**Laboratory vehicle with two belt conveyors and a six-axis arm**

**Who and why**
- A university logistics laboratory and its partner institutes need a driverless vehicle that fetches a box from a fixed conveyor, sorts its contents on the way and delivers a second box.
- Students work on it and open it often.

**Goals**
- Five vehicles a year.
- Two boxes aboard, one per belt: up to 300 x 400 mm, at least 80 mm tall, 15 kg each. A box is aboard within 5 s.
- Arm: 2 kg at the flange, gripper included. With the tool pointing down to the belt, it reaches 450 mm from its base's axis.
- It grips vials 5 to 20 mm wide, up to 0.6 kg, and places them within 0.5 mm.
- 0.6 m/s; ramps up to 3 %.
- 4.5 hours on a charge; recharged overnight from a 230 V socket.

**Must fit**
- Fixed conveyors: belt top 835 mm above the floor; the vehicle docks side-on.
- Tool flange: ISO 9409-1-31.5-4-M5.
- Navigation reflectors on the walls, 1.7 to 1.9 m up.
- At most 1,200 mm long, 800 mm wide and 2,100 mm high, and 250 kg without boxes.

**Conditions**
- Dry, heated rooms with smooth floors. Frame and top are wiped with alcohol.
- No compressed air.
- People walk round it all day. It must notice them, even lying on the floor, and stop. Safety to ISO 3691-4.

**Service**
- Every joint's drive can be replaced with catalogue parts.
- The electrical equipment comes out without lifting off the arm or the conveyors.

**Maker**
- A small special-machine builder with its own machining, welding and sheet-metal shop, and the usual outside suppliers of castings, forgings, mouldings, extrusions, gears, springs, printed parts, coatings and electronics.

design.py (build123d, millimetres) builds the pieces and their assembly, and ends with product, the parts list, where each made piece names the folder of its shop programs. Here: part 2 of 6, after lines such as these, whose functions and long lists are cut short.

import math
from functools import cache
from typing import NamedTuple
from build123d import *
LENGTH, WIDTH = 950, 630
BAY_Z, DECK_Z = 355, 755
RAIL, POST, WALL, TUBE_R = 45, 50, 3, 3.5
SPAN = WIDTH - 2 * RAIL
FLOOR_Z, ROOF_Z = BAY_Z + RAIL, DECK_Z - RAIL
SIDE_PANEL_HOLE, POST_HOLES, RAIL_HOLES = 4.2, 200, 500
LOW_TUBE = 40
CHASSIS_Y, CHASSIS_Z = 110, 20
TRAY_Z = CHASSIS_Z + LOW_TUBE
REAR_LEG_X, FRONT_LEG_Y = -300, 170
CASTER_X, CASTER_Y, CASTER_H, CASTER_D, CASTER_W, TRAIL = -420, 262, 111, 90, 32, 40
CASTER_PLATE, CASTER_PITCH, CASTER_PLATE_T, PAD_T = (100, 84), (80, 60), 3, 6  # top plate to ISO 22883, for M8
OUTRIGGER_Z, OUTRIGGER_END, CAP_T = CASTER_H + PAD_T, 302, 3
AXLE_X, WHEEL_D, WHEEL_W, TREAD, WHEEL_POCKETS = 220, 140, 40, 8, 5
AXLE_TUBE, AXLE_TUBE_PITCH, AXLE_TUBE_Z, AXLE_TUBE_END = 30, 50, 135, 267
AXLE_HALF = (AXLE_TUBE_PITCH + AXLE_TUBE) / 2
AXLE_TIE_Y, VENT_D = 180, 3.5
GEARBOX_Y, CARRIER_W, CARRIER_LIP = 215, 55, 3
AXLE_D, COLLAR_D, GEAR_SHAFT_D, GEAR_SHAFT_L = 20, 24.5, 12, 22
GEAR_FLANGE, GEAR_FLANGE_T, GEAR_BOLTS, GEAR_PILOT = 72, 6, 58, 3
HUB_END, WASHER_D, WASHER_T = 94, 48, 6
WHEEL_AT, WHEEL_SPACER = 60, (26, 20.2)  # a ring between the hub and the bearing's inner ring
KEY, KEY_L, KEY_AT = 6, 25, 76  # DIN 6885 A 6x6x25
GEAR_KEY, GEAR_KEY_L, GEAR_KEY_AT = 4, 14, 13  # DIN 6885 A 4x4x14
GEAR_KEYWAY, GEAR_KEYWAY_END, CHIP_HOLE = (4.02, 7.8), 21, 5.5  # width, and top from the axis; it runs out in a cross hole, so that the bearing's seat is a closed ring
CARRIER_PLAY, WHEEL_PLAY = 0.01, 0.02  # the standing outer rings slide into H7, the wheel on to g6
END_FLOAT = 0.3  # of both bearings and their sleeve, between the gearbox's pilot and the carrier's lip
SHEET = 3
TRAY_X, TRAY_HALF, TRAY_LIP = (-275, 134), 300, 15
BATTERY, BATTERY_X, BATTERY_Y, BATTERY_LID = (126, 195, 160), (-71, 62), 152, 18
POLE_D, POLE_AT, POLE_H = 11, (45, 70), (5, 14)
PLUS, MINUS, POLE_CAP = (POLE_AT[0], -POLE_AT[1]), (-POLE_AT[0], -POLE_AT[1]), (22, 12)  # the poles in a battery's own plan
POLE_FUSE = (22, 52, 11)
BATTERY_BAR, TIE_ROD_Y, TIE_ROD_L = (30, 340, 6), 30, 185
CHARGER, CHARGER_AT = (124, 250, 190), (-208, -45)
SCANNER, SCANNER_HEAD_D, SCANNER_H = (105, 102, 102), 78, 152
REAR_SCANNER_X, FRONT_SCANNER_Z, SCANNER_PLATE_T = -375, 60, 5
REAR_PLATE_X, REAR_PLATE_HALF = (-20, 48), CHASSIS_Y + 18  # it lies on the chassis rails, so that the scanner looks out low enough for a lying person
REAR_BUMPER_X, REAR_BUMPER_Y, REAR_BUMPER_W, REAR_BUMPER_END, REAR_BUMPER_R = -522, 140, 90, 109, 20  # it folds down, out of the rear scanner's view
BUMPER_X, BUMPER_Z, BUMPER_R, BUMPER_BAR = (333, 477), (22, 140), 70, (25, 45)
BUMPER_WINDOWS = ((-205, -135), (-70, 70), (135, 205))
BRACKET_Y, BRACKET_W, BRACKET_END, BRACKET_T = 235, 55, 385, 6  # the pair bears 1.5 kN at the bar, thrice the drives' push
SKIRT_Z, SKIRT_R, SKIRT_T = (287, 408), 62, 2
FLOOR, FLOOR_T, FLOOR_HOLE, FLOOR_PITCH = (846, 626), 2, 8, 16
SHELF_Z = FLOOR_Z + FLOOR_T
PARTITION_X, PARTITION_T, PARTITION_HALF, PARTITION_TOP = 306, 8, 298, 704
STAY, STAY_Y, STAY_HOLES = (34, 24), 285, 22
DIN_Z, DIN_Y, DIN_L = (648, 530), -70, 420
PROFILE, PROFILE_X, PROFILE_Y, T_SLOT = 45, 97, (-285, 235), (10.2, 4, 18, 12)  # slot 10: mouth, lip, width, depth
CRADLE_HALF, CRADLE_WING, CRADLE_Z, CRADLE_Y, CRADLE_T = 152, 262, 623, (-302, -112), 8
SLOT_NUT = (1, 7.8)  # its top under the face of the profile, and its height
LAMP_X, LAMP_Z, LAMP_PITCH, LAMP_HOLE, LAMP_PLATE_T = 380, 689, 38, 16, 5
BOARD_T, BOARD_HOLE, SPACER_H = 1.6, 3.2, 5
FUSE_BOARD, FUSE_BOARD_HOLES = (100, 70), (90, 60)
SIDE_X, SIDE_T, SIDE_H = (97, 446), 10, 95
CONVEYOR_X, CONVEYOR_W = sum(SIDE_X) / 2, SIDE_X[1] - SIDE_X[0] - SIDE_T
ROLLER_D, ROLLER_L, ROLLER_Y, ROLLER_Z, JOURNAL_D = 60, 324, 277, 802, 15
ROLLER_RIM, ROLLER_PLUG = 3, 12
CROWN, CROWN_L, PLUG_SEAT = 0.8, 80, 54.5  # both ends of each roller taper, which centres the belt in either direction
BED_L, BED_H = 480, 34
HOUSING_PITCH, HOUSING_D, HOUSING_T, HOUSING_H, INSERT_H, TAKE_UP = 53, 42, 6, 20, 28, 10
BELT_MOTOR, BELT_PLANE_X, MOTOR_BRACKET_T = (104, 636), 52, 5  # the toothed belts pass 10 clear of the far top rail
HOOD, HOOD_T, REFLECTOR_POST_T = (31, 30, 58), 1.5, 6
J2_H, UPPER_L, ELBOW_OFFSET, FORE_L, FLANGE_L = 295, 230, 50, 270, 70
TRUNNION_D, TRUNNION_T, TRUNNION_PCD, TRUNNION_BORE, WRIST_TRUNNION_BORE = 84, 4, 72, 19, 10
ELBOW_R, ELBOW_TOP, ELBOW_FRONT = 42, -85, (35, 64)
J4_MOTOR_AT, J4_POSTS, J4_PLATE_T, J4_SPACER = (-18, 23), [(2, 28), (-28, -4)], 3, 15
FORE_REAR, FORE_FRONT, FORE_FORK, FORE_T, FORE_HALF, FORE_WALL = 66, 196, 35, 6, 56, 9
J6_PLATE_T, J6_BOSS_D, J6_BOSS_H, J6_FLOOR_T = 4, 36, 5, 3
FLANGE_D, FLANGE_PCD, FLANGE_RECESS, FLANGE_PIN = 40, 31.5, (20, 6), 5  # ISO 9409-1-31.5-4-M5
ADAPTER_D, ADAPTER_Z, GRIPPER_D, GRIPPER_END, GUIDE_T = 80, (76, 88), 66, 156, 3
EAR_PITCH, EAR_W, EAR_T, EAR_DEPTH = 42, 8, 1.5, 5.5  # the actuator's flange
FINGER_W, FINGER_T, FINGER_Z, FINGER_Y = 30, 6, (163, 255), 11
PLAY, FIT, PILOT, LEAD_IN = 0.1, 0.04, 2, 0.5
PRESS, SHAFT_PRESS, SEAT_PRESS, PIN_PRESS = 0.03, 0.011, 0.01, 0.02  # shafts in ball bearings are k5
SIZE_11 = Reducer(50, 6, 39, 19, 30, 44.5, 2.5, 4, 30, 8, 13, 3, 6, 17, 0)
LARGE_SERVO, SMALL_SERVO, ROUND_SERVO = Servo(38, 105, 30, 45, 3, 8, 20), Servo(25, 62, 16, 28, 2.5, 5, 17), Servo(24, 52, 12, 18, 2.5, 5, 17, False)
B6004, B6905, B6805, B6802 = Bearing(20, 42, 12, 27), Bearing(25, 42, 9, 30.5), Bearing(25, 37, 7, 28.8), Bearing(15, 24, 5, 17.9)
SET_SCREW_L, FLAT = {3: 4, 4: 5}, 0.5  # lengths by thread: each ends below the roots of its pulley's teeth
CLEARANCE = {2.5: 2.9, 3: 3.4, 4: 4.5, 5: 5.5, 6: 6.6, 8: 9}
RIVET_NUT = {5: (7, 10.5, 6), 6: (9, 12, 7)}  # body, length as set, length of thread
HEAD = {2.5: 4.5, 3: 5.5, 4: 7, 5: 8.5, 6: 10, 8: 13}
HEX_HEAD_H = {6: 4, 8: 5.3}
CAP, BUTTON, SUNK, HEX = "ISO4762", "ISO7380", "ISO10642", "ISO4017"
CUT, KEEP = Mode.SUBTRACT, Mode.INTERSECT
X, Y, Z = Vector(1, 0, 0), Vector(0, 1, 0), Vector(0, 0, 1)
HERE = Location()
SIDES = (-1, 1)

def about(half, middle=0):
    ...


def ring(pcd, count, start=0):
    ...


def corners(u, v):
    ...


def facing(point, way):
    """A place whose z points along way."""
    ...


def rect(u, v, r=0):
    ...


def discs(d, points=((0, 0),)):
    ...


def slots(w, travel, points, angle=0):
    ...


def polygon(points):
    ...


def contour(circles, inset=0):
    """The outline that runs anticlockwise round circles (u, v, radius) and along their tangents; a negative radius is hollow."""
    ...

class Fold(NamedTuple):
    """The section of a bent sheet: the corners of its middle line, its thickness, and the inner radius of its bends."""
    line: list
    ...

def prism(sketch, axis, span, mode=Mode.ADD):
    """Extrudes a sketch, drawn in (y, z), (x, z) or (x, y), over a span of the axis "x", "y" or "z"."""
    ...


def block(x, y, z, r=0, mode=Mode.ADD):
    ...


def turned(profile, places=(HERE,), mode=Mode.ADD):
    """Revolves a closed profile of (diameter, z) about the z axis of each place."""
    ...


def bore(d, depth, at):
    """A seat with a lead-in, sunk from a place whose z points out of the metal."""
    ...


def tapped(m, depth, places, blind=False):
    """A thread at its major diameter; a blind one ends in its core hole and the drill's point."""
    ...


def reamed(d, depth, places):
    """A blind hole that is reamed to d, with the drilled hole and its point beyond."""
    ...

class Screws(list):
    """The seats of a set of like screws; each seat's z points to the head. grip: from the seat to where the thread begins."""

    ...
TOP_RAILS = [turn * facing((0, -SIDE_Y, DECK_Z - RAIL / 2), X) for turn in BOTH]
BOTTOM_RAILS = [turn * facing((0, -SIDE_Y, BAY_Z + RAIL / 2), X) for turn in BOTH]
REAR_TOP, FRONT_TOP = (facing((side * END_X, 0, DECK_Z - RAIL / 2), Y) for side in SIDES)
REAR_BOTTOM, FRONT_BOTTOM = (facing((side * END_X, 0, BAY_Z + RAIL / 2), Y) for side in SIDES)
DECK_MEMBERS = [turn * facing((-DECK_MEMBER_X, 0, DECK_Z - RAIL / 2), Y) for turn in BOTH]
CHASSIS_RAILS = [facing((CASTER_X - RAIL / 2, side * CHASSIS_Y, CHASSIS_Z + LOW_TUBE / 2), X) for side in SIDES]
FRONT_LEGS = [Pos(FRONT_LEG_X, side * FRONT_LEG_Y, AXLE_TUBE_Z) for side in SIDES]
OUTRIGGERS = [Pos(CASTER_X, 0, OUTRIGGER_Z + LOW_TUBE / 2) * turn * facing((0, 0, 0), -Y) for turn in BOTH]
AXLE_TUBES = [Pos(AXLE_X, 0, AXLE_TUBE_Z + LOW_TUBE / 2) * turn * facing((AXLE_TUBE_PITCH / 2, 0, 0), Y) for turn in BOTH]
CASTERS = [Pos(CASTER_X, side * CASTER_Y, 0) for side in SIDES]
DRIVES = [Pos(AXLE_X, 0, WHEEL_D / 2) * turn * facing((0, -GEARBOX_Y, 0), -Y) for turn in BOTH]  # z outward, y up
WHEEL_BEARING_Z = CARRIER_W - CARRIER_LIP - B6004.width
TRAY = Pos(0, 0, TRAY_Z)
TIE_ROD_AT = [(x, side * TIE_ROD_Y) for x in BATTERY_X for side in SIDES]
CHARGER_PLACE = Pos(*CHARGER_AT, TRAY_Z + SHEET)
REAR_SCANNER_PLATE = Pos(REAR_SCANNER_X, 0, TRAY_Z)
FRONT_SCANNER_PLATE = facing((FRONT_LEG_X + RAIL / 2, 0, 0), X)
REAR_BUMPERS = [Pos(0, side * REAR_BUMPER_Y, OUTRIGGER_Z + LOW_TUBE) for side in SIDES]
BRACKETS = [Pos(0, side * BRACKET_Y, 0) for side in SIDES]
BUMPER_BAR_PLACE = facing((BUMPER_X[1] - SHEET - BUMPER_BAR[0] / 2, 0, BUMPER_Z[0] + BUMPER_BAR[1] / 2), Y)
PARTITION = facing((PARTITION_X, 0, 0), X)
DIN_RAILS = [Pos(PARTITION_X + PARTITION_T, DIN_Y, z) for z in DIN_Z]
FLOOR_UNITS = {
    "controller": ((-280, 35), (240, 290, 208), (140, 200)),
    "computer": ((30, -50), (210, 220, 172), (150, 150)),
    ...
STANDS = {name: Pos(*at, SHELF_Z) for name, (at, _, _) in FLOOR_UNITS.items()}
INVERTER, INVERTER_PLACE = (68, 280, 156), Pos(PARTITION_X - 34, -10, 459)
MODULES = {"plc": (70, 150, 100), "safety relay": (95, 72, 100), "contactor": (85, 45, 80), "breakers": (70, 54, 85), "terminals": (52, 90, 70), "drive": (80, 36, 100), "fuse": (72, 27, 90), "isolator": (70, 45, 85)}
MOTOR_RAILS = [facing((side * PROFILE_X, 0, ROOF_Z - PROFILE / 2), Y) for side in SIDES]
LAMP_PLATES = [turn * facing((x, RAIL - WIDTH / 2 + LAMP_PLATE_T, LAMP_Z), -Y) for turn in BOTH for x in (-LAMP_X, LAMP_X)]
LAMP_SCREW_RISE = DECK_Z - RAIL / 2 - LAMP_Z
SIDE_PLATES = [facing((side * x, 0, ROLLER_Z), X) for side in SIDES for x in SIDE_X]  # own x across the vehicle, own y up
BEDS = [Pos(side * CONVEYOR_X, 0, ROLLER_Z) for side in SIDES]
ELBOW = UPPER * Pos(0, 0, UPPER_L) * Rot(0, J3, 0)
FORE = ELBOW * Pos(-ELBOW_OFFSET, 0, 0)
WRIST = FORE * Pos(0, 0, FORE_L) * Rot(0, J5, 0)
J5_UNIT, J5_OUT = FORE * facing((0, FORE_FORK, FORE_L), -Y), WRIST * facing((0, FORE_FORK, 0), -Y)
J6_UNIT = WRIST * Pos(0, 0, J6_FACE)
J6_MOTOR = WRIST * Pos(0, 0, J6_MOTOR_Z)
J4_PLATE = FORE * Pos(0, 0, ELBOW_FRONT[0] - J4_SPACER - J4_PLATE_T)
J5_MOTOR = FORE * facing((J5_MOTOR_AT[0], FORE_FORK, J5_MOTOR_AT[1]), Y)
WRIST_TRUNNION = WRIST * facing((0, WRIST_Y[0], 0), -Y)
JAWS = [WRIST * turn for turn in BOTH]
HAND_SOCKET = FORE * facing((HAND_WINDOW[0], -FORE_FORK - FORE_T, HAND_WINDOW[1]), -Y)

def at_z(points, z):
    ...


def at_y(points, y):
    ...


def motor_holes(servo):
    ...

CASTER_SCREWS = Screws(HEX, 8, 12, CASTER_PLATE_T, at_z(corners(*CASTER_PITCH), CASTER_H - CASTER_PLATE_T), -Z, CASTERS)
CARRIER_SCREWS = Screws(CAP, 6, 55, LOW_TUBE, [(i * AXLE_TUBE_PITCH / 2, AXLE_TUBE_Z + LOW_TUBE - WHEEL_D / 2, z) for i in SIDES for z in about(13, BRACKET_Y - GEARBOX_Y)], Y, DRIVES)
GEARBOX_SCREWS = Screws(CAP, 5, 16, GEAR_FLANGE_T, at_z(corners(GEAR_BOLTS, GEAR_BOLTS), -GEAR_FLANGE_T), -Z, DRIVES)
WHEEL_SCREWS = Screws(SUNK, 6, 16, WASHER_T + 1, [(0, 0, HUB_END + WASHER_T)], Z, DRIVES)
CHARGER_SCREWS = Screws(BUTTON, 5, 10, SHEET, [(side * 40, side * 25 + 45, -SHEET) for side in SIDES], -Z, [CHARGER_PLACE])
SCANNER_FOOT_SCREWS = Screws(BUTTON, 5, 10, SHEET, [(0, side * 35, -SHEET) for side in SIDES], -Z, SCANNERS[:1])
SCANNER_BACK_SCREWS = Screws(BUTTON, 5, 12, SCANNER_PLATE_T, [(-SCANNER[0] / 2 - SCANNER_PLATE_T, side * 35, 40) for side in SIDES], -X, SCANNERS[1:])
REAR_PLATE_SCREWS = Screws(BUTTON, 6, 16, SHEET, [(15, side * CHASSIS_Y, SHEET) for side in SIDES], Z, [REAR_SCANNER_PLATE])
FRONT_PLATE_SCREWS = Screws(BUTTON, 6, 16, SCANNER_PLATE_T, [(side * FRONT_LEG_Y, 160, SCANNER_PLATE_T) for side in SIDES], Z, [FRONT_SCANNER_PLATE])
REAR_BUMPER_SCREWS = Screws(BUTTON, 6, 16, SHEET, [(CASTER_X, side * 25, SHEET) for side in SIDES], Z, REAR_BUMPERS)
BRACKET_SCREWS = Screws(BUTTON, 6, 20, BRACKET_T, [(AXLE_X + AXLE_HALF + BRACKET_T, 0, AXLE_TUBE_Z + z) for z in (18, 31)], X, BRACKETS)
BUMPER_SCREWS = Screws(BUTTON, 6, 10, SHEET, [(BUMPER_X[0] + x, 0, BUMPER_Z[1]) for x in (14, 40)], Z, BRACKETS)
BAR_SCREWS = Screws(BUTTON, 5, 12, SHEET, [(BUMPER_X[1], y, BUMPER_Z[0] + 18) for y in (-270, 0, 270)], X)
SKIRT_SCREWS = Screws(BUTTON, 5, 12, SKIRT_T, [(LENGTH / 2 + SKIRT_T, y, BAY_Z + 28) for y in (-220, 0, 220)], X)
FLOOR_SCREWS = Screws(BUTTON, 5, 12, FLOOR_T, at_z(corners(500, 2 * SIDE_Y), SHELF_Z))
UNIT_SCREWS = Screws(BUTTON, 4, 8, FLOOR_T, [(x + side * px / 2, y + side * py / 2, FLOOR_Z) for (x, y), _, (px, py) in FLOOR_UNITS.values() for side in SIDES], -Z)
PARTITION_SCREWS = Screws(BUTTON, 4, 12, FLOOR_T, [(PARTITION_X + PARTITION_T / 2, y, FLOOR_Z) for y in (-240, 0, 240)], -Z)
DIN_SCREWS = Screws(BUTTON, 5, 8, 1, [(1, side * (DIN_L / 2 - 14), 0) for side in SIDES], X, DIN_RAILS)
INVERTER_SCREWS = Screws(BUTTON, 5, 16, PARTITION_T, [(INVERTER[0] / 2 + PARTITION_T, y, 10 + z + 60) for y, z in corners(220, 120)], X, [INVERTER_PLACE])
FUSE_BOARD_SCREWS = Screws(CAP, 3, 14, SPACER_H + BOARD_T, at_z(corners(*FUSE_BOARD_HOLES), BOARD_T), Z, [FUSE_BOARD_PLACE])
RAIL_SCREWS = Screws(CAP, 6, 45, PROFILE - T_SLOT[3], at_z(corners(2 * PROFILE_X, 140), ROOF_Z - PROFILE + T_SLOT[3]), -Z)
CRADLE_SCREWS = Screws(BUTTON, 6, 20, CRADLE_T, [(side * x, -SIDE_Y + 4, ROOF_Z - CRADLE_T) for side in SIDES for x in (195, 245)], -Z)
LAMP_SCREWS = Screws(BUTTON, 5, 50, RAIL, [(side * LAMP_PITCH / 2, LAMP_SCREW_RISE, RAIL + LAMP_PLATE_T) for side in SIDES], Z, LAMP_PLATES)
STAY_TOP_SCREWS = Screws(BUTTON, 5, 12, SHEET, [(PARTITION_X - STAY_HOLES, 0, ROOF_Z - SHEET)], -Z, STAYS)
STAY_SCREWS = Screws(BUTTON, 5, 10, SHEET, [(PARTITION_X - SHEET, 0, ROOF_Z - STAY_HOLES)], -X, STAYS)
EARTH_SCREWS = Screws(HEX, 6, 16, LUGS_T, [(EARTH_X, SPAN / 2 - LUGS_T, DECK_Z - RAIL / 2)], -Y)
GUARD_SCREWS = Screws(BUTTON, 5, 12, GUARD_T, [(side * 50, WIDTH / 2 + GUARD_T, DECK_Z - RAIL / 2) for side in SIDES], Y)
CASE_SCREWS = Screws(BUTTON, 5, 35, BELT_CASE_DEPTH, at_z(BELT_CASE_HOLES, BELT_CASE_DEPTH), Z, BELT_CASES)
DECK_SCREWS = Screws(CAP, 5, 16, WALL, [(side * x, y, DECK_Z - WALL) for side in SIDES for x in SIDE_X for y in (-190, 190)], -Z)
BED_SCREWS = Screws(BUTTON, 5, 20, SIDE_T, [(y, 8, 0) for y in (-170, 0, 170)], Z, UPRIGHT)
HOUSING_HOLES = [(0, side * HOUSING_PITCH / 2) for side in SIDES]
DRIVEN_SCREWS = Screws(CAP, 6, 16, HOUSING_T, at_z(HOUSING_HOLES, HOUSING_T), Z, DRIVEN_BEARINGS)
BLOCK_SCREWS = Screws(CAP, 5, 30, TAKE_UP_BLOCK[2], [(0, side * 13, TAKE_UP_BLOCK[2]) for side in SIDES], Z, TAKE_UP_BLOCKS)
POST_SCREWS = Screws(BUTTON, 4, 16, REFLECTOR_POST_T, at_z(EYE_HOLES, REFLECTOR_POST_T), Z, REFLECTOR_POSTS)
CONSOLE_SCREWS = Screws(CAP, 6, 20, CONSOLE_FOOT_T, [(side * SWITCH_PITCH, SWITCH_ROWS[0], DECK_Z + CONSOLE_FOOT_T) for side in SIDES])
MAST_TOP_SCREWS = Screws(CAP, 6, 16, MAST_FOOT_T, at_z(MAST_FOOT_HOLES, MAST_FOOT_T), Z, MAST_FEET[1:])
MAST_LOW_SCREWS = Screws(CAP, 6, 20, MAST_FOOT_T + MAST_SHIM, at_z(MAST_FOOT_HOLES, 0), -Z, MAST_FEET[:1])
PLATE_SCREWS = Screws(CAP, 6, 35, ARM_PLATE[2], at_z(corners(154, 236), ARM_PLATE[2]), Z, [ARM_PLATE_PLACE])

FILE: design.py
J4_PLATE_SCREWS = Screws(CAP, 3, 22, J4_PLATE_T + J4_SPACER, at_z(J4_POSTS, 0), -Z, [J4_PLATE])
ELBOW_COVER_SCREWS = Screws(BUTTON, 3, 8, 3, [(ELBOW_TOP - 3, side * 26, 47) for side in SIDES], -X, [ELBOW])
J5_UNIT_SCREWS = Screws(CAP, 2.5, 12, FORE_T, at_z(ring(SIZE_11.pcd, 4), -FORE_T), -Z, [J5_UNIT])
J5_OUT_SCREWS = Screws(SUNK, 3, 8, 3.3, at_z(ring(SIZE_11.out_pcd, 4, 45), SIZE_11.length + 3.3), Z, [J5_OUT])
J5_MOTOR_SCREWS = Screws(CAP, 2.5, 10, FORE_T, at_z(motor_holes(SMALL_SERVO), FORE_T), Z, [J5_MOTOR])
FORE_SIDE_SCREWS = Screws(CAP, 3, 12, FORE_T, at_y([(x, z) for x in (-33.5, 42.5) for z in (104, 184)], -FORE_FORK - FORE_T), -Y, [FORE])
FORE_COVER_HOLES = [(-31, 77), (40, 77), (-31, 228), (37, 228)]
FORE_NEAR_SCREWS = Screws(CAP, 3, 16, 11.5, at_y(FORE_COVER_HOLES, -FORE_FORK - FORE_T - 11.5), -Y, [FORE])
FORE_FAR_SCREWS = Screws(CAP, 3, 16, 11.5, at_y(FORE_COVER_HOLES, FORE_FORK + FORE_T + 11.5), Y, [FORE])
HAND_SOCKET_SCREWS = Screws(BUTTON, 3, 8, 2, [(side * 26, 0, 2) for side in SIDES], Z, [HAND_SOCKET])
WRIST_TRUNNION_SCREWS = Screws(SUNK, 3, 10, TRUNNION_T, at_z(ring(38, 4, 45), TRUNNION_T), Z, [WRIST_TRUNNION])
J6_UNIT_SCREWS = Screws(CAP, 2.5, 16, SIZE_11.flange_t + J6_PLATE_T, at_z(ring(SIZE_11.pcd, 4, 45), SIZE_11.flange_t), Z, [J6_UNIT])
J6_MOTOR_SCREWS = Screws(CAP, 2.5, 8, J6_FLOOR_T, at_z(motor_holes(ROUND_SERVO), J6_FLOOR_T), Z, [J6_MOTOR])
J6_OUT_SCREWS = Screws(CAP, 3, 8, 3, at_z(ring(SIZE_11.out_pcd, 4, 45), SIZE_11.length + 3), Z, [J6_UNIT])
ADAPTER_SCREWS = Screws(CAP, 5, 16, 10, at_z(ring(FLANGE_PCD, 4, 45), FLANGE_L + 10), Z, [WRIST])
GRIPPER_SCREWS = Screws(CAP, 4, 45, 37, at_z(ring(54, 4, 45), ADAPTER_Z[1] + 37), Z, [WRIST])
ACTUATOR_SCREWS = Screws(CAP, 3, 6, EAR_T, at_z(ring(EAR_PITCH, 2), ADAPTER_Z[1] + EAR_DEPTH - EAR_T), -Z, [WRIST])
GUIDE_SCREWS = Screws(BUTTON, 3, 10, GUIDE_T, at_z(ring(54, 2), GRIPPER_END + GUIDE_T), Z, [WRIST])
FINGER_SCREWS = Screws(SUNK, 4, 12, FINGER_T, at_y([(0, 169), (0, 179)], FINGER_Y + FINGER_T), Y, JAWS)


# ================================================================ standard parts
@cache
def make_screw(kind, m, length):
    head = HEAD[m]
    with BuildPart() as screw:
        shank = [(0, -length), (0.8 * m, -length), (m, 0.1 * m - length)]
        if kind == SUNK:
            turned([*shank, (m, -0.62 * m), (2.24 * m, 0), (0, 0)])
        elif kind == BUTTON:
            turned([*shank, (m, 0), (1.8 * m, 0), (1.8 * m, 0.1 * m), (1.4 * m, 0.38 * m), (0.8 * m, 0.55 * m), (0, 0.55 * m)])
        elif kind == CAP:
            turned([*shank, (m, 0), (head, 0), (head, 0.9 * m), (0.9 * head, m), (0, m)])
        else:
            turned([*shank, (m, 0), (0, 0)])
            prism(polygon(ring(head / math.cos(math.pi / 6), 6)), "z", (0, HEX_HEAD_H[m]))
        if kind != HEX:
            top = {SUNK: 0, BUTTON: 0.55 * m, CAP: m}[kind]
            prism(polygon(ring((0.9 if kind == CAP else 0.7) * m, 6)), "z", (top - 0.4 * m, top), CUT)
    return screw.part


def screw(screws):
    return make_screw(screws.kind, screws.m, screws.length)


@cache
def make_set_screw(m):
    with BuildPart() as part:
        turned([(0, 0), (m, 0), (m, 0.4 - SET_SCREW_L[m]), (0.75 * m, -SET_SCREW_L[m]), (0, -SET_SCREW_L[m])])
        prism(polygon(ring(0.55 * m, 6)), "z", (-1.5, 0), CUT)
    return part.part


@cache
def make_nut():
    with BuildPart() as nut:
        prism(polygon(ring(HEAD[6] / math.cos(math.pi / 6), 6)) - discs(6), "z", (0, 5.2))
    return nut.part


@cache
def make_rivet_nut(m):
    d, length, thread = RIVET_NUT[m]
    with BuildPart() as nut:  # without the bulge that it throws up behind the wall
        turned([(m + 0.4, 0), (d + 2 * LEAD_IN, 0), (d, -LEAD_IN), (d, -length), (m, -length), (m, thread - length), (m + 0.4, thread - length)])
    return nut.part


@cache
def make_sleeve(outside, inside, length):
    with BuildPart() as sleeve:
        prism(discs(outside) - discs(inside), "z", (0, length))
    return sleeve.part


def make_inner_ring(size):
    return make_sleeve(size.inner_d, size.bore, size.width)


def make_outer_ring(size):
    return make_sleeve(size.outside, size.inner_d + 0.2, size.width)


@cache
def make_dowel(d, length):
    with BuildPart() as pin:
        turned([(0, 0), (0.8 * d, 0), (d, 0.1 * d), (d, length - 0.1 * d), (0.8 * d, length), (0, length)])
    return pin.part


def flat(shaft_d, z):
    """The flat that a set screw bears on."""
    block((shaft_d / 2 - FLAT, shaft_d), about(shaft_d), z, mode=CUT)


def set_screw_hole(size):
    return facing((size.r, 0, size.width / 2), X)


@cache
def make_pulley(size):
    with BuildPart() as pulley:
        prism(discs(2 * size.r) - discs(0.6 * size.pitch, ring(2 * size.r, size.teeth)), "z", (0, size.width))
        if size.flanged:
            for z in ((0, 0.9), (size.width - 0.9, size.width)):
                prism(discs(2 * size.r + 3), "z", z)
        prism(discs(size.bore + 0.02), "z", (0, size.width), CUT)
        tapped(size.m, size.r, [set_screw_hole(size)])
    return pulley.part


def make_toothed_belt(wheel, wheel_at, pinion, pinion_at):
    other = (wheel_at.inverse() * pinion_at).position
    circles = [(0, 0, wheel.r), (other.X, other.Y, pinion.r)]
    with BuildPart() as belt:
        prism(contour(circles, -0.3 * wheel.pitch) - contour(circles), "z", (1, wheel.width - 1))
    return belt.part


# ================================================================ frame: TIG-welded stainless box tube
def box_tube(w, h, z):
    prism(rect(about(w / 2), about(h / 2), TUBE_R) - rect(about(w / 2 - WALL), about(h / 2 - WALL), TUBE_R - WALL), "z", z)


def long_rail(outer):
    """Mitred to the posts; outer: the side of its own y that is the frame's outside."""
    box_tube(RAIL, RAIL, about(LENGTH / 2))
    prism(polygon([(outer * RAIL / 2, -LENGTH / 2), (outer * RAIL / 2, LENGTH / 2), (-outer * RAIL / 2, LENGTH / 2 - POST), (-outer * RAIL / 2, POST - LENGTH / 2)][::outer]), "x", about(RAIL), KEEP)


def top_rail(at, holding):
    with BuildPart() as rail:
        long_rail(1)
        LAMP_SCREWS.sleeve(rail, at, RAIL - WALL)
        for screws in holding:
            screws.rivet(rail, at, WALL)
    return rail.part


def make_near_top_rail():
    return top_rail(TOP_RAILS[0], [CONSOLE_SCREWS, CRADLE_SCREWS, STAY_TOP_SCREWS])


def make_far_top_rail():
    return top_rail(TOP_RAILS[1], [GUARD_SCREWS, EARTH_SCREWS, STAY_TOP_SCREWS])


@cache
def make_bottom_rail():
    with BuildPart() as rail:
        long_rail(-1)
        FLOOR_SCREWS.rivet(rail, BOTTOM_RAILS[0], WALL)
        prism(discs(SIDE_PANEL_HOLE, ring(RAIL_HOLES, 2, 90)), "x", (-RAIL, 0), CUT)
    return rail.part


@cache
def make_post():
    half = (DECK_Z - BAY_Z) / 2
    with BuildPart() as post:
        box_tube(POST, RAIL, about(half))
        prism(polygon([(POST / 2, -half), (POST / 2, half), (-POST / 2, half - RAIL), (-POST / 2, RAIL - half)]), "y", about(RAIL), KEEP)
        prism(discs(SIDE_PANEL_HOLE, ring(POST_HOLES, 2, 90)), "y", (-RAIL, 0), CUT)
    return post.part


def drilled_tube(w, h, z, at=HERE, passing=(), holding=(), within=()):
    """A square-cut tube; passing: screws that go through it, holding: those that have a rivet nut in its wall, within: those put in through a hole in the other wall."""
    with BuildPart() as tube:
        box_tube(w, h, z)
        for screws in passing:
            screws.sleeve(tube, at, 0)
        for screws in holding:
            screws.rivet(tube, at, WALL)
        for screws in within:
            screws.clear(tube, at, h - WALL)
    return tube.part


def make_rear_top_rail():
    return drilled_tube(RAIL, RAIL, about(SPAN / 2), REAR_TOP, holding=[MAST_TOP_SCREWS], within=[DECK_SCREWS])


def make_front_top_rail():
    return drilled_tube(RAIL, RAIL, about(SPAN / 2), FRONT_TOP, within=[DECK_SCREWS])


def make_rear_bottom_rail():
    return drilled_tube(RAIL, RAIL, about(SPAN / 2), REAR_BOTTOM, holding=[MAST_LOW_SCREWS])


def make_front_bottom_rail():
    return drilled_tube(RAIL, RAIL, about(SPAN / 2), FRONT_BOTTOM, holding=[SKIRT_SCREWS])


@cache
def make_deck_member():
    """Drilled for a belt case at either end, so that one piece serves both sides."""
    with BuildPart() as tube:
        add(drilled_tube(RAIL, RAIL, about(SPAN / 2), DECK_MEMBERS[0], holding=[PLATE_SCREWS, RAIL_SCREWS], within=[DECK_SCREWS]))
        for at in DECK_MEMBERS:
            CASE_SCREWS.rivet(tube, at, WALL)
    return tube.part


@cache
def make_floor_member():
    return drilled_tube(RAIL, RAIL, about(SPAN / 2))


@cache
def make_chassis_rail():
    return drilled_tube(RAIL, LOW_TUBE, (0, AXLE_X - AXLE_HALF - CASTER_X + RAIL / 2), CHASSIS_RAILS[0], holding=[REAR_PLATE_SCREWS])


@cache
def make_caster_riser():
    return drilled_tube(RAIL, RAIL, (0, OUTRIGGER_Z - TRAY_Z))


@cache
def make_rear_leg():
    return drilled_tube(RAIL, RAIL, (0, BAY_Z - TRAY_Z))


@cache
def make_front_riser():
    return drilled_tube(AXLE_TUBE, RAIL, (0, AXLE_TUBE_Z + LOW_TUBE - TRAY_Z))


@cache
def make_front_leg():
    return drilled_tube(RAIL, RAIL, (0, BAY_Z - AXLE_TUBE_Z), FRONT_LEGS[0], holding=[FRONT_PLATE_SCREWS])


@cache
def make_outrigger():
    return drilled_tube(RAIL, LOW_TUBE, (CHASSIS_Y - RAIL / 2, OUTRIGGER_END), OUTRIGGERS[0], holding=[REAR_BUMPER_SCREWS])


def make_front_axle_tube():
    return drilled_tube(AXLE_TUBE, LOW_TUBE, about(AXLE_TUBE_END), AXLE_TUBES[0], [CARRIER_SCREWS], [BRACKET_SCREWS])


def make_rear_axle_tube():
    return drilled_tube(AXLE_TUBE, LOW_TUBE, about(AXLE_TUBE_END), AXLE_TUBES[1], [CARRIER_SCREWS])


@cache
def make_axle_tie():
    """Makes one beam of the two axle tubes, which is drilled for the wheel carriers after welding."""
    with BuildPart() as tie:
        box_tube(AXLE_TUBE, LOW_TUBE, about((AXLE_TUBE_PITCH - AXLE_TUBE) / 2))
        prism(discs(VENT_D), "y", (-LOW_TUBE, 0), CUT)
    return tie.part


@cache
def make_tube_cap(w):
    with BuildPart() as cap:
        block(about(w / 2), about(LOW_TUBE / 2), (0, CAP_T), TUBE_R)
    return cap.part


def make_outrigger_cap():
    return make_tube_cap(RAIL)


def make_axle_cap():
    return make_tube_cap(AXLE_TUBE)


@cache
def make_caster_pad():
    with BuildPart() as pad:
        block(about(CASTER_PLATE[0] / 2), about(CASTER_PLATE[1] / 2), (CASTER_H, CASTER_H + PAD_T), 8)
        CASTER_SCREWS.tap(pad, CASTERS[0], PAD_T)
    return pad.part


# ================================================================ casters and travel drives
@cache
def make_caster_plate():
    with BuildPart() as plate:
        block(about(CASTER_PLATE[0] / 2), about(CASTER_PLATE[1] / 2), (CASTER_H - CASTER_PLATE_T, CASTER_H), 8)
        prism(discs(58), "z", (CASTER_H - 9, CASTER_H))
        prism(discs(14), "z", (CASTER_H - 16, CASTER_H))
        CASTER_SCREWS.clear(plate, CASTERS[0])
    return plate.part


@cache
def make_caster_fork():
    top, gap = CASTER_H - 9.1, CASTER_W / 2 + 1
    with BuildPart() as fork:
        prism(contour([(TRAIL, CASTER_D / 2, 12), (22, top - 5, 5), (-24, top - 5, 5), (-4, top - 24, 24)]), "y", about(gap + 3))
        block(about(80), about(gap), (0, top - 7), mode=CUT)
        prism(discs(62), "z", (top - 7, top))
        prism(discs(14.1), "z", (top - 7, top), CUT)
        prism(discs(10, [(TRAIL, CASTER_D / 2)]), "y", about(gap + 3))
        for side in SIDES:
            prism(polygon([(TRAIL + u, CASTER_D / 2 + v) for u, v in ring(15, 6)]), "y", (side * (gap + 3), side * (gap + 8)))
    return fork.part


@cache
def make_caster_wheel():
    half = CASTER_W / 2
    side = [(10.1, half + 0.8), (26, half + 0.8), (30, 8), (CASTER_D - 22, 8), (CASTER_D - 16, half), (CASTER_D - 5, half), (CASTER_D, half - 3)]
    with BuildPart() as wheel:
        turned(side + [(d, -z) for d, z in reversed(side)])
    return wheel.part


@cache
def make_wheel_carrier():
    top = AXLE_TUBE_Z - WHEEL_D / 2
    with BuildPart() as carrier:
        block(about(AXLE_HALF), (-GEAR_FLANGE / 2 - 2, top), (0, CARRIER_W), 4)
        bore(B6004.outside + CARRIER_PLAY, CARRIER_W - CARRIER_LIP + END_FLOAT, facing((0, 0, 0), -Z))
        prism(discs(B6004.outside - 6), "z", (0, CARRIER_W), CUT)
        for screws in (CARRIER_SCREWS, GEARBOX_SCREWS):
            screws.tap(carrier, DRIVES[0])
    return carrier.part


@cache
def make_bearing_sleeve():
    with BuildPart() as sleeve:
        outside, inside, start = B6004.outside - PLAY, B6004.outside - 6, GEAR_PILOT + B6905.width
        turned([(inside, start), (outside - 1, start), (outside, start + 0.5), (outside, WHEEL_BEARING_Z - 0.5), (outside - 1, WHEEL_BEARING_Z), (inside, WHEEL_BEARING_Z)])
    return sleeve.part


KEY_PLACE, GEAR_KEY_PLACE = facing((0, AXLE_D / 2 - 3.5, KEY_AT), Y), facing((0, GEAR_SHAFT_D / 2 - 2.5, GEAR_KEY_AT), Y)


@cache
def make_axle():
    """Both bearings are pressed on at the bench, by their inner rings; the gearbox's keyed shaft only slides in."""
    start, end, seat, hub = GEAR_PILOT, HUB_END - 1, B6905.bore + SHAFT_PRESS, CARRIER_W - CARRIER_LIP
    with BuildPart() as axle:
        turned([(0, start), (B6905.bore - 1, start), (seat, start + 0.5), (seat, start + B6905.width), (COLLAR_D, start + B6905.width + 1.5), (COLLAR_D, WHEEL_BEARING_Z),
                (AXLE_D + SHAFT_PRESS, WHEEL_BEARING_Z), (AXLE_D + SHAFT_PRESS, hub - 0.5), (AXLE_D - WHEEL_PLAY, hub), (AXLE_D - WHEEL_PLAY, end - 1), (AXLE_D - 2, end), (0, end)])
        reamed(GEAR_SHAFT_D, GEAR_SHAFT_L + 1 - start, [facing((0, 0, start), -Z)])
        prism(slots(KEY, KEY_L - KEY, [(0, KEY_AT)], 90), "y", (KEY_PLACE.position.Y, AXLE_D), CUT)
        prism(discs(CHIP_HOLE, [(0, GEAR_KEYWAY_END)]), "y", (0, COLLAR_D), CUT)
        block(about(GEAR_KEYWAY[0] / 2), (0, GEAR_KEYWAY[1]), (start, GEAR_KEYWAY_END), mode=CUT)
        WHEEL_SCREWS.tap(axle, DRIVES[0])
    return axle.part


@cache
def make_key(side, length):
    with BuildPart() as key:
        prism(slots(side, length - side, [(0, 0)], 90), "z", (0, side))
    return key.part


@cache
def make_wheel_centre():
    rim, inner, outer = WHEEL_D - 2 * TREAD, WHEEL_AT, WHEEL_AT + WHEEL_W
    web, pitch = discs(rim - 8) - discs(WASHER_D + 2), 360 / WHEEL_POCKETS
    with BuildPart() as centre:
        turned([(AXLE_D, inner), (rim, inner), (rim, outer), (rim - 8, outer), (rim - 10, HUB_END), (AXLE_D, HUB_END)])
        for start, span, z in ((-22, 38, (inner + 5, outer)), (23, 20, (inner, HUB_END - 5))):  # the web folds from face to face
            sectors = [polygon([(0, 0), *ring(2 * rim, 1, start + k * pitch), *ring(2 * rim, 1, start + span + k * pitch)]) & web for k in range(WHEEL_POCKETS)]
            prism(Sketch() + sectors, "z", z, CUT)
        block(about(KEY / 2 + 0.01), (0, AXLE_D / 2 + 2.8), (0, outer), mode=CUT)
    return centre.part


@cache
def make_tyre():
    inner, outer = WHEEL_AT, WHEEL_AT + WHEEL_W
    with BuildPart() as tyre:
        prism(discs(WHEEL_D) - discs(WHEEL_D - 2 * TREAD), "z", (inner, outer))
        fillet(tyre.edges().filter_by(GeomType.CIRCLE).group_by(SortBy.RADIUS)[-1], 3)
    return tyre.part


@cache
def make_wheel_washer():
    with BuildPart() as washer:
        top, d, head = HUB_END + WASHER_T, CLEARANCE[6], 2.24 * 6
        turned([(d, HUB_END), (WASHER_D, HUB_END), (WASHER_D, top - 1), (WASHER_D - 2, top), (head, top), (d, top + (d - head) / 2)])
    return washer.part


@cache
def make_gearbox():
    with BuildPart() as gearbox:
        block(about(GEAR_FLANGE / 2), about(GEAR_FLANGE / 2), (-GEAR_FLANGE_T, 0), 6)
        turned([(GEAR_SHAFT_D + 0.1, GEAR_PILOT - 1), (B6004.outside - 6, GEAR_PILOT - 1), (B6004.outside - 6, GEAR_PILOT), (B6004.outside - PLAY, GEAR_PILOT), (B6004.outside - PLAY, 0), (62, 0), (62, -58), (0, -58), (0, -20), (GEAR_SHAFT_D + 0.1, -20)])
        prism(discs(GEAR_SHAFT_D + 0.1), "z", (-20, 0), CUT)
        GEARBOX_SCREWS.clear(gearbox, DRIVES[0])
    return gearbox.part


@cache
def make_travel_motor():
    with BuildPart() as motor:
        turned([(0, -58), (63, -58), (63, -165), (56, -166), (56, -188), (44, -189), (44, -204), (40, -206), (0, -206)])
    return motor.part


@cache
def make_gearbox_shaft():
    with BuildPart() as shaft:
        prism(discs(GEAR_SHAFT_D - 0.02), "z", (-19.9, GEAR_SHAFT_L))
        prism(slots(GEAR_KEY - PIN_PRESS, GEAR_KEY_L - GEAR_KEY, [(0, GEAR_KEY_AT)], 90), "y", (GEAR_KEY_PLACE.position.Y, GEAR_SHAFT_D), CUT)  # P9
    return shaft.part


# ================================================================ battery tray, scanners, bumpers
TRAY_FOLD = Fold([(side * (TRAY_HALF - SHEET / 2), z) for side, z in ((-1, SHEET - TRAY_LIP), (-1, SHEET / 2), (1, SHEET / 2), (1, SHEET - TRAY_LIP))], SHEET, SHEET)
REAR_BUMPER_FOLD = Fold([(CASTER_X + RAIL / 2, SHEET / 2), (REAR_BUMPER_X, SHEET / 2), (REAR_BUMPER_X, REAR_BUMPER_END - OUTRIGGER_Z - LOW_TUBE)], SHEET, REAR_BUMPER_R + 4)
BUMPER_FOLD = Fold([(BUMPER_X[0], BUMPER_Z[1] - SHEET / 2), (BUMPER_X[1] - SHEET / 2, BUMPER_Z[1] - SHEET / 2), (BUMPER_X[1] - SHEET / 2, BUMPER_Z[0])], SHEET, BUMPER_R - SHEET)

BRACKET_CORNER = (AXLE_X + AXLE_HALF + BRACKET_T / 2, BUMPER_Z[1] - SHEET - BRACKET_T / 2)
BRACKET_FOLD = Fold([(BRACKET_END, BRACKET_CORNER[1]), BRACKET_CORNER, (BRACKET_CORNER[0], AXLE_TUBE_Z + LOW_TUBE)], BRACKET_T, 1.5 * BRACKET_T)
SKIRT_FOLD = Fold([((LENGTH + SKIRT_T) / 2, SKIRT_Z[1]), ((LENGTH + SKIRT_T) / 2, SKIRT_Z[0]), (LENGTH / 2 - SKIRT_R - 4, SKIRT_Z[0])], SKIRT_T, SKIRT_R)


def make_tray():
    with BuildPart() as tray:
        prism(TRAY_FOLD.section(), "x", TRAY_X)
        CHARGER_SCREWS.clear(tray, TRAY)
        tapped(6, SHEET, [Pos(*at, SHEET) for at in TIE_ROD_AT])
    return tray.part


@cache
def make_battery():
    w, l, h = BATTERY
    with BuildPart() as battery:
        block(about(w / 2 - 1), about(l / 2 - 1), (0, h - BATTERY_LID), 4)
    return battery.part


@cache
def make_battery_lid():
    w, l, h = BATTERY
    with BuildPart() as lid:
        block(about(w / 2), about(l / 2), (h - BATTERY_LID, h), 5)
        for side in SIDES:
            block(about(12, side * POLE_AT[0]), about(12, -POLE_AT[1]), (h, h + POLE_H[0]), 3)
            prism(discs(POLE_D, [(side * POLE_AT[0], -POLE_AT[1])]), "z", (h, h + POLE_H[1]))
    return lid.part


@cache
def make_pole_fuse():
    w, l, h = POLE_FUSE
    with BuildPart() as holder:
        block(about(w / 2), (-w / 2, l - w / 2), (0, h), 5)
        prism(discs(POLE_D), "z", (0, POLE_H[1] - POLE_H[0]), CUT)
    return holder.part


@cache
def make_pole_cap():
    d, h = POLE_CAP
    with BuildPart() as cap:
        turned([(POLE_D - 0.4, 0), (d, 0), (d, h - 3), (d - 6, h), (0, h), (0, POLE_H[1] - POLE_H[0]), (POLE_D - 0.4, POLE_H[1] - POLE_H[0])])
    return cap.part


@cache
def make_battery_bar():
    with BuildPart() as bar:
        block(about(BATTERY_BAR[0] / 2), about(BATTERY_BAR[1] / 2), (0, BATTERY_BAR[2]), 5)
        prism(discs(CLEARANCE[6], [(0, side * TIE_ROD_Y) for side in SIDES]), "z", (0, BATTERY_BAR[2]), CUT)
    return bar.part


@cache
def make_tie_rod():
    with BuildPart() as rod:
        prism(discs(6), "z", (-TIE_ROD_L, 0))
    return rod.part


CHARGER_DISPLAYS = [facing((-18, -CHARGER[1] / 2, z), -Y) for z in (108, 156)]
DISPLAY_HOLE, CHARGER_FRONT_T = 30, 1.5


def make_charger():
    w, l, h = CHARGER
    with BuildPart() as charger:
        prism(rect(about(w / 2), (0, h), 4), "y", about(l / 2))
        prism(rect((34, 54), (12, 34), 2), "y", (-l / 2 - 4, 0))
        prism(discs(8, [(-48, 18), (-48, 33)]), "y", (-l / 2 - 2, 0))
        prism(slots(4, 90, [(0, 50 + 12 * k) for k in range(9)]), "x", (-w / 2, 2 - w / 2), CUT)
        turned([(0, 0), (DISPLAY_HOLE, 0), (DISPLAY_HOLE, -CHARGER_FRONT_T), (DISPLAY_HOLE + 6, -CHARGER_FRONT_T), (DISPLAY_HOLE + 6, -22), (0, -22)], CHARGER_DISPLAYS, CUT)
        tapped(5, CHARGER_SCREWS.depth, CHARGER_SCREWS.seats(CHARGER_PLACE, charger.part, SHEET))
    return charger.part


@cache
def make_display():
    with BuildPart() as display:
        block(about(31), about(19), (0, 4), 2)
        block(about(20), about(10), (2.5, 4), mode=CUT)
        snap_body(DISPLAY_HOLE, CHARGER_FRONT_T, 18)
    return display.part


SCANNER_HOLES = [facing((0, side * 35, 0), -Z) for side in SIDES] + [facing((-SCANNER[0] / 2, side * 35, 40), -X) for side in SIDES]


@cache
def make_safety_scanner():
    l, w, h = SCANNER
    with BuildPart() as scanner:
        prism(contour([(l / 2 - 30, 30 - w / 2, 30), (l / 2 - 30, w / 2 - 30, 30), (4 - l / 2, w / 2 - 4, 4), (4 - l / 2, 4 - w / 2, 4)]), "z", (0, h))
        turned([(0, h), (SCANNER_HEAD_D - 16, h), (SCANNER_HEAD_D, SCANNER_H - 12), (SCANNER_HEAD_D + 6, SCANNER_H - 12), (SCANNER_HEAD_D + 6, SCANNER_H), (0, SCANNER_H)], [Pos(8, 0, 0)])
        block((-l / 2, 18 - l / 2), about(22), (h, h + 22), 3)
        tapped(5, 9, SCANNER_HOLES)
    return scanner.part


def make_rear_scanner_plate():
    with BuildPart() as plate:
        block(REAR_PLATE_X, about(REAR_PLATE_HALF), (0, SHEET), 5)
        for screws in (REAR_PLATE_SCREWS, SCANNER_FOOT_SCREWS):
            screws.clear(plate, REAR_SCANNER_PLATE)
    return plate.part


def make_front_scanner_plate():
    with BuildPart() as plate:
        prism(rect(about(FRONT_LEG_Y + 18), (142, 178), 5) + rect(about(SCANNER[1] / 2), (FRONT_SCANNER_Z + 20, 178), 5), "z", (0, SCANNER_PLATE_T))
        for screws in (FRONT_PLATE_SCREWS, SCANNER_BACK_SCREWS):
            screws.clear(plate, FRONT_SCANNER_PLATE)
    return plate.part


@cache
def make_rear_bumper():
    with BuildPart() as bumper:
        prism(REAR_BUMPER_FOLD.section(), "y", about(REAR_BUMPER_W / 2))
        REAR_BUMPER_SCREWS.clear(bumper, REAR_BUMPERS[0])
    return bumper.part


def make_front_bumper():
    x, z = BUMPER_X[1] - BUMPER_R, BUMPER_Z[1] - BUMPER_R
    with BuildPart() as bumper:
        prism(BUMPER_FOLD.section(), "y", about(WIDTH / 2))
        for y in BUMPER_WINDOWS:
            prism(polygon([(x, z), (x + 2 * BUMPER_R, z + 2 * BUMPER_R), (BUMPER_X[0], z + 2 * BUMPER_R), (BUMPER_X[0], z)]), "y", y, CUT)
        for screws in (BUMPER_SCREWS, BAR_SCREWS):
            screws.clear(bumper)
    return bumper.part


def make_bumper_bar():
    with BuildPart() as bar:
        block(about(BUMPER_BAR[0] / 2), about(BUMPER_BAR[1] / 2), about(WIDTH / 2))
        BAR_SCREWS.tap(bar, BUMPER_BAR_PLACE)
        tapped(6, 12, [facing((0, 0, side * WIDTH / 2), Z * side) for side in SIDES], blind=True)
    return bar.part


@cache
def make_bumper_bracket():
    with BuildPart() as bracket:
        prism(BRACKET_FOLD.section(), "y", about(BRACKET_W / 2))
        BRACKET_SCREWS.clear(bracket, BRACKETS[0])
        BUMPER_SCREWS.tap(bracket, BRACKETS[0], BRACKET_T)
    return bracket.part


def make_skirt():
    with BuildPart() as skirt:
        prism(SKIRT_FOLD.section(), "y", about(WIDTH / 2))
        SKIRT_SCREWS.clear(skirt)
    return skirt.part


# ================================================================ equipment bay
CRADLE_FOLD = Fold([(side * x, z) for side in SIDES for x, z in [(CRADLE_HALF - CRADLE_T / 2, CRADLE_Z + CRADLE_T / 2), (CRADLE_HALF - CRADLE_T / 2, ROOF_Z - CRADLE_T / 2), (CRADLE_WING, ROOF_Z - CRADLE_T / 2)][::side]], CRADLE_T, 12)
FLOOR_WAY_D, RISER_X = 26, 395
FLOOR_WAYS = [(-385, 225), (-345, 225), *[(RISER_X, y) for y in (-225, -152, -110, -50, 30)]]


def floor_fixings():
    return [(CLEARANCE[screws.m], (seat.position.X, seat.position.Y)) for screws in (FLOOR_SCREWS, UNIT_SCREWS, PARTITION_SCREWS) for seat in screws] + [(FLOOR_WAY_D, at) for at in FLOOR_WAYS]


def floor_perforation():
    """Staggered rows, left out round the fixings and cable ways."""
    fixings, across, rows = floor_fixings(), int(FLOOR[0] / 2 / FLOOR_PITCH) - 1, int(FLOOR[1] / 2 / (FLOOR_PITCH - 2)) - 1
    grid = [((i + j % 2 / 2) * FLOOR_PITCH, j * (FLOOR_PITCH - 2)) for j in range(-rows, rows + 1) for i in range(-across, across + 1 - j % 2)]
    return [p for p in grid if all(math.dist(p, at) > (d + FLOOR_HOLE) / 2 + 4 for d, at in fixings)]


def floor_outline():
    return rect(about(FLOOR[0] / 2), about(FLOOR[1] / 2), 3).wire()


def make_bay_floor():
    holes = [Wire.make_circle(d / 2, Plane(at)) for d, at in floor_fixings() + [(FLOOR_HOLE, at) for at in floor_perforation()]]
    with BuildPart() as floor:
        extrude(Face(floor_outline(), holes), FLOOR_T, dir=Z, clean=False)
    return floor.part


MOTOR_WAY, INVERTER_WAY = (170, BELT_MOTOR[1]), (165, 472)
PARTITION_WAYS = [(-255, 582), (-185, 582), MOTOR_WAY, (255, 660), (253, 597), (205, 470), (245, 470), INVERTER_WAY]


@cache
def make_grommet(hole, wall, lip=5):
    """Sits in a wall that lies on z = 0."""
    with BuildPart() as grommet:
        turned([(hole - 5, -2), (hole + lip, -2), (hole + lip, 0), (hole, 0), (hole, wall), (hole + lip, wall), (hole + lip, wall + 2), (hole - 5, wall + 2)])
    return grommet.part


def make_partition():
    with BuildPart() as plate:
        block(about(PARTITION_HALF), (SHELF_Z, PARTITION_TOP), (0, PARTITION_T), 4)
        prism(discs(FLOOR_WAY_D, PARTITION_WAYS), "z", (0, PARTITION_T), CUT)
        INVERTER_SCREWS.clear(plate, PARTITION)
        PARTITION_SCREWS.tap(plate, PARTITION)
        for screws in (DIN_SCREWS, FUSE_BOARD_SCREWS, STAY_SCREWS):
            screws.tap(plate, PARTITION, PARTITION_T)
    return plate.part


STAY_FOLD = Fold([(PARTITION_X - STAY[0], ROOF_Z - SHEET / 2), (PARTITION_X - SHEET / 2, ROOF_Z - SHEET / 2), (PARTITION_X - SHEET / 2, ROOF_Z - STAY[0])], SHEET, SHEET)


@cache
def make_partition_stay():
    """Its holes are a size over, to take up the welded frame's error."""
    with BuildPart() as stay:
        prism(STAY_FOLD.section(), "y", about(STAY[1] / 2))
        prism(discs(CLEARANCE[6], [(PARTITION_X - STAY_HOLES, 0)]), "z", (ROOF_Z - SHEET, ROOF_Z), CUT)
        prism(discs(CLEARANCE[6], [(0, ROOF_Z - STAY_HOLES)]), "x", (PARTITION_X - SHEET, PARTITION_X), CUT)
    return stay.part


def unit_case(name, piece, r=3):
    """The case of a bought unit on the bay's floor, with the two threads in its underside."""
    w, l, h = FLOOR_UNITS[name][1]
    prism(rect(about(w / 2), (0, h), r), "y", about(l / 2))
    tapped(4, UNIT_SCREWS.depth, UNIT_SCREWS.seats(STANDS[name], piece.part, FLOOR_T))
    return w / 2, -l / 2, h


def make_controller():
    with BuildPart() as case:
        half, front, h = unit_case("controller", case)
        prism(rect(about(half - 8), (22, h - 8), 2), "y", (front, front + 2), CUT)
        for x, z, proud in (((-84, -62), (72, 182), 10), ((-46, -32), (146, 168), 6), ((-46, -34), (98, 132), 6), ((-76, -56), (46, 56), 5), ((6, 22), (120, 160), 8), ((24, 40), (30, 66), 14), ((48, 60), (36, 106), 12), ((68, 82), (50, 112), 12)):
            prism(rect(x, z, 2), "y", (front - proud, front + 2))
        vents = [(x + 8 * i, z + 9 * j) for x, z in ((-20, 108), (-108, 54)) for i in range(2) for j in range(6)]
        prism(Sketch() + [rect(about(2.5, x), about(3, z)) for x, z in vents], "y", (front, front + 8), CUT)
        prism(discs(26, [(96, 168), (60, 168)]), "y", (front - 22, front + 2))
    return case.part


def make_computer():
    with BuildPart() as case:
        half, front, h = unit_case("computer", case)
        prism(Sketch() + [rect(about(2.5, 12 * k), (h - 10, h)) for k in range(-8, 9)], "y", (front + 6, -front - 6), CUT)
        prism(rect(about(half), (h - 48, h - 44)), "y", (front - 3, front))
        prism(Sketch() + [rect(about(9, x), (h - 62, h - 52)) for x in (-60, -5, 45)], "y", (front, front + 8), CUT)
    return case.part


def supply(name):
    """A perforated cage over the converter, with its terminal strip at one end."""
    with BuildPart() as case:
        half, front, h = unit_case(name, case, 1.5)
        block(about(half - 1.5), about(-front - 1.5), (10, h - 1.5), mode=CUT)
        block(about(half - 14), (front + 10, -front - 1.5), (10, h - 16))
        count = int((half - 9) / 8)
        prism(discs(5.5, [(8 * i + j % 2 * 4, 16 + 7 * j) for j in range(int((h - 20) / 7) + 1) for i in range(-count, count + 1 - j % 2)]), "y", (front, front + 1.5), CUT)
        block((-half - 10, -half), about(8), (14, h - 14))
        for side in SIDES:
            block((side * half, side * (half + 8)), about(-front - 1.5), (0, 1.5))
    return case.part


def make_small_supply():
    return supply("small supply")


def make_large_supply():
    return supply("large supply")


PORT_Z = (14, 33, 52, 71)


def ported_unit(name):
    with BuildPart() as case:
        _, front, _ = unit_case(name, case)
        prism(Sketch() + [rect(about(7), about(6, z + 3)) for z in PORT_Z], "y", (front, front + 8), CUT)
    return case.part


def make_radio():
    return ported_unit("radio")


def make_network_switch():
    return ported_unit("switch")


def duct(name):
    with BuildPart() as case:
        half, front, h = unit_case(name, case, 2)
        block(about(half - 2), (front + 2, -front), (9, h - 3), mode=CUT)
        count = int(-front / 25) - 1
        prism(slots(9, h - 28, [(25 * k, h / 2 + 3) for k in range(-count, count + 1)], 90), "x", about(half), CUT)
    return case.part


def make_short_duct():
    return duct("short duct")


def make_long_duct():
    return duct("long duct")


def make_inverter():
    w, l, h = INVERTER
    with BuildPart() as case:
        prism(rect(about(w / 2), (0, h), 5), "y", about(l / 2))
        prism(Sketch() + [rect(about(10, x), about(1.5, z)) for x in (-13, 13) for z in (10, 18, 26, 104, 111, 118, 125)], "y", (-l / 2, 4 - l / 2), CUT)
        prism(rect((10, 24), (134, 148), 1) + discs(5, [(-22 + 8 * k, 142) for k in range(4)]), "y", (-l / 2 - 3, 0))
        tapped(5, INVERTER_SCREWS.depth, INVERTER_SCREWS.seats(INVERTER_PLACE, case.part, PARTITION_T))
    return case.part


def make_mains_plug():
    front = -INVERTER[1] / 2
    with BuildPart() as plug:
        prism(rect(about(26), (42, 96), 3), "y", (front - 5, front))
        prism(contour([(0, 70, 20), (0, 46, 9)]), "y", (front - 28, front - 5))
        fillet(plug.faces().sort_by(Axis.Y)[0].edges(), 4)
    return plug.part


@cache
def make_din_rail():
    """EN 60715, 35 x 7.5."""
    half = [(0, 13.5), (6.5, 13.5), (6.5, 17.5), (7.5, 17.5), (7.5, 12.5), (1, 12.5)]
    with BuildPart() as rail:
        prism(polygon(half + [(x, -z) for x, z in reversed(half)]), "y", about(DIN_L / 2))
        DIN_SCREWS.clear(rail, DIN_RAILS[0])
    return rail.part


@cache
def make_module(name):
    """A unit that snaps on the EN 60715 rail, with a row of terminals on each shoulder."""
    depth, w, h = MODULES[name]
    with BuildPart() as module:
        block((4, 0.68 * depth), about(w / 2), about(h / 2))
        block((4, depth), about(w / 2), about(h / 4))
        prism(rect((4, 7.5), about(16.9)) + rect((6.45, 7.5), about(17.55)), "y", about(w / 2), CUT)
        count = int(w / 9) - 1
        prism(discs(4.5, [(9 * (k - (count - 1) / 2), side * 0.38 * h) for k in range(count) for side in SIDES]), "x", (0.68 * depth - 5, depth), CUT)
        block((depth, depth + 4), about(w / 2 - 5), about(6))
    return module.part


def bare_board(size, holes):
    with BuildPart() as board:
        prism(rect(about(size[0] / 2), about(size[1] / 2)) - discs(BOARD_HOLE, holes), "z", (0, BOARD_T))
    return board.part


def make_fuse_board():
    return bare_board(FUSE_BOARD, corners(*FUSE_BOARD_HOLES))


def profile_section():
    mouth, lip, wide, deep = T_SLOT
    top = PROFILE / 2
    half = [(mouth / 2, top), (mouth / 2, top - lip), (wide / 2, top - lip), (wide / 2, top - deep + 3), (wide / 2 - 3, top - deep)]
    slot = polygon([(-u, v) for u, v in half] + half[::-1])
    return rect(about(top), about(top), 3) - [Rot(0, 0, 90 * k) * slot for k in range(4)] - discs(10)


@cache
def make_motor_rail():
    with BuildPart() as rail:
        prism(profile_section(), "z", PROFILE_Y)
        RAIL_SCREWS.clear(rail, MOTOR_RAILS[0])
    return rail.part


@cache
def make_slot_nut():
    with BuildPart() as nut:
        block(about(10), about(T_SLOT[2] / 2 - 0.3), (-sum(SLOT_NUT), -T_SLOT[1]))
        block(about(10), about(T_SLOT[0] / 2 - 0.3), (-T_SLOT[1], -SLOT_NUT[0]))
        prism(discs(6), "z", (-10, 0), CUT)
    return nut.part


def make_cradle():
    with BuildPart() as cradle:
        prism(CRADLE_FOLD.section(), "y", CRADLE_Y)
        CRADLE_SCREWS.clear(cradle)
    return cradle.part


@cache
def make_lamp_plate():
    with BuildPart() as plate:
        prism(contour([(0, 0, 15), (LAMP_PITCH / 2, LAMP_SCREW_RISE, 9), (-LAMP_PITCH / 2, LAMP_SCREW_RISE, 9)]) - discs(LAMP_HOLE), "z", (0, LAMP_PLATE_T))
        LAMP_SCREWS.tap(plate, LAMP_PLATES[0], LAMP_PLATE_T)
    return plate.part


def snap_body(hole, panel, length):
    """The body of a panel device, below z = 0, with the barb that catches behind the panel."""
    d = hole - 0.2
    turned([(0, 0), (d, 0), (d, -panel - 0.05), (hole + 1, -panel - 0.05), (d, -panel - 4), (d, -length), (0, -length)])


@cache
def make_lamp():
    with BuildPart() as lamp:
        prism(discs(30), "z", (0, 22))
        fillet(lamp.edges().sort_by(Axis.Z)[-1], 11)
        snap_body(LAMP_HOLE, LAMP_PLATE_T, 22)
    return lamp.part


# ================================================================ conveyors
BED_FOLD = Fold([(side * (CONVEYOR_W - SHEET) / 2, z + ROLLER_D / 2) for side, z in ((-1, -BED_H), (-1, -SHEET / 2), (1, -SHEET / 2), (1, -BED_H))], SHEET, SHEET)
HOOD_FOLD = Fold([(side * u, w) for side in SIDES for u, w in [((HOOD[1] - HOOD_T) / 2, HOOD[0] - HOOD_T / 2), ((HOOD[1] - HOOD_T) / 2, HOOD_T / 2), (HOOD[2] / 2, HOOD_T / 2)][::side]], HOOD_T, HOOD_T)
INSERT_SET_SCREW = facing((JOURNAL_D / 2 + SET_SCREW_L[4], 0, INSERT_H - 4), X)


@cache
def make_side_plate():
    at, z = SIDE_PLATES[0], about(SIDE_T / 2)
    with BuildPart() as plate:
        block(about(WIDTH / 2), (DECK_Z - ROLLER_Z, DECK_Z - ROLLER_Z + SIDE_H), z, 8)
        prism(discs(JOURNAL_D + 3, [(ROLLER_Y, 0)]) + slots(JOURNAL_D + 3, TAKE_UP, [(-ROLLER_Y, 0)]), "z", z, CUT)
        prism(slots(7.5, TAKE_UP, [(-ROLLER_Y, v) for _, v in HOUSING_HOLES]), "z", z, CUT)
        BED_SCREWS.clear(plate, at)
        for screws in (DRIVEN_SCREWS, BLOCK_SCREWS, POST_SCREWS):
            screws.tap(plate, at, SIDE_T)
        DECK_SCREWS.tap(plate, at)
    return plate.part


@cache
def make_bed():
    with BuildPart() as bed:
        prism(BED_FOLD.section(), "y", about(BED_L / 2))
        BED_SCREWS.rivet(bed, BEDS[0], SHEET)
    return bed.part


@cache
def make_roller_tube():
    end, inside = ROLLER_L / 2 - ROLLER_RIM, ROLLER_D - 2 * WALL
    half = [(ROLLER_D, end - CROWN_L), (ROLLER_D - CROWN, end), (PLUG_SEAT, end), (PLUG_SEAT, end - ROLLER_PLUG - 1), (inside, end - ROLLER_PLUG - 1)]
    with BuildPart() as tube:
        turned(half + [(d, -z) for d, z in reversed(half)])
    return tube.part
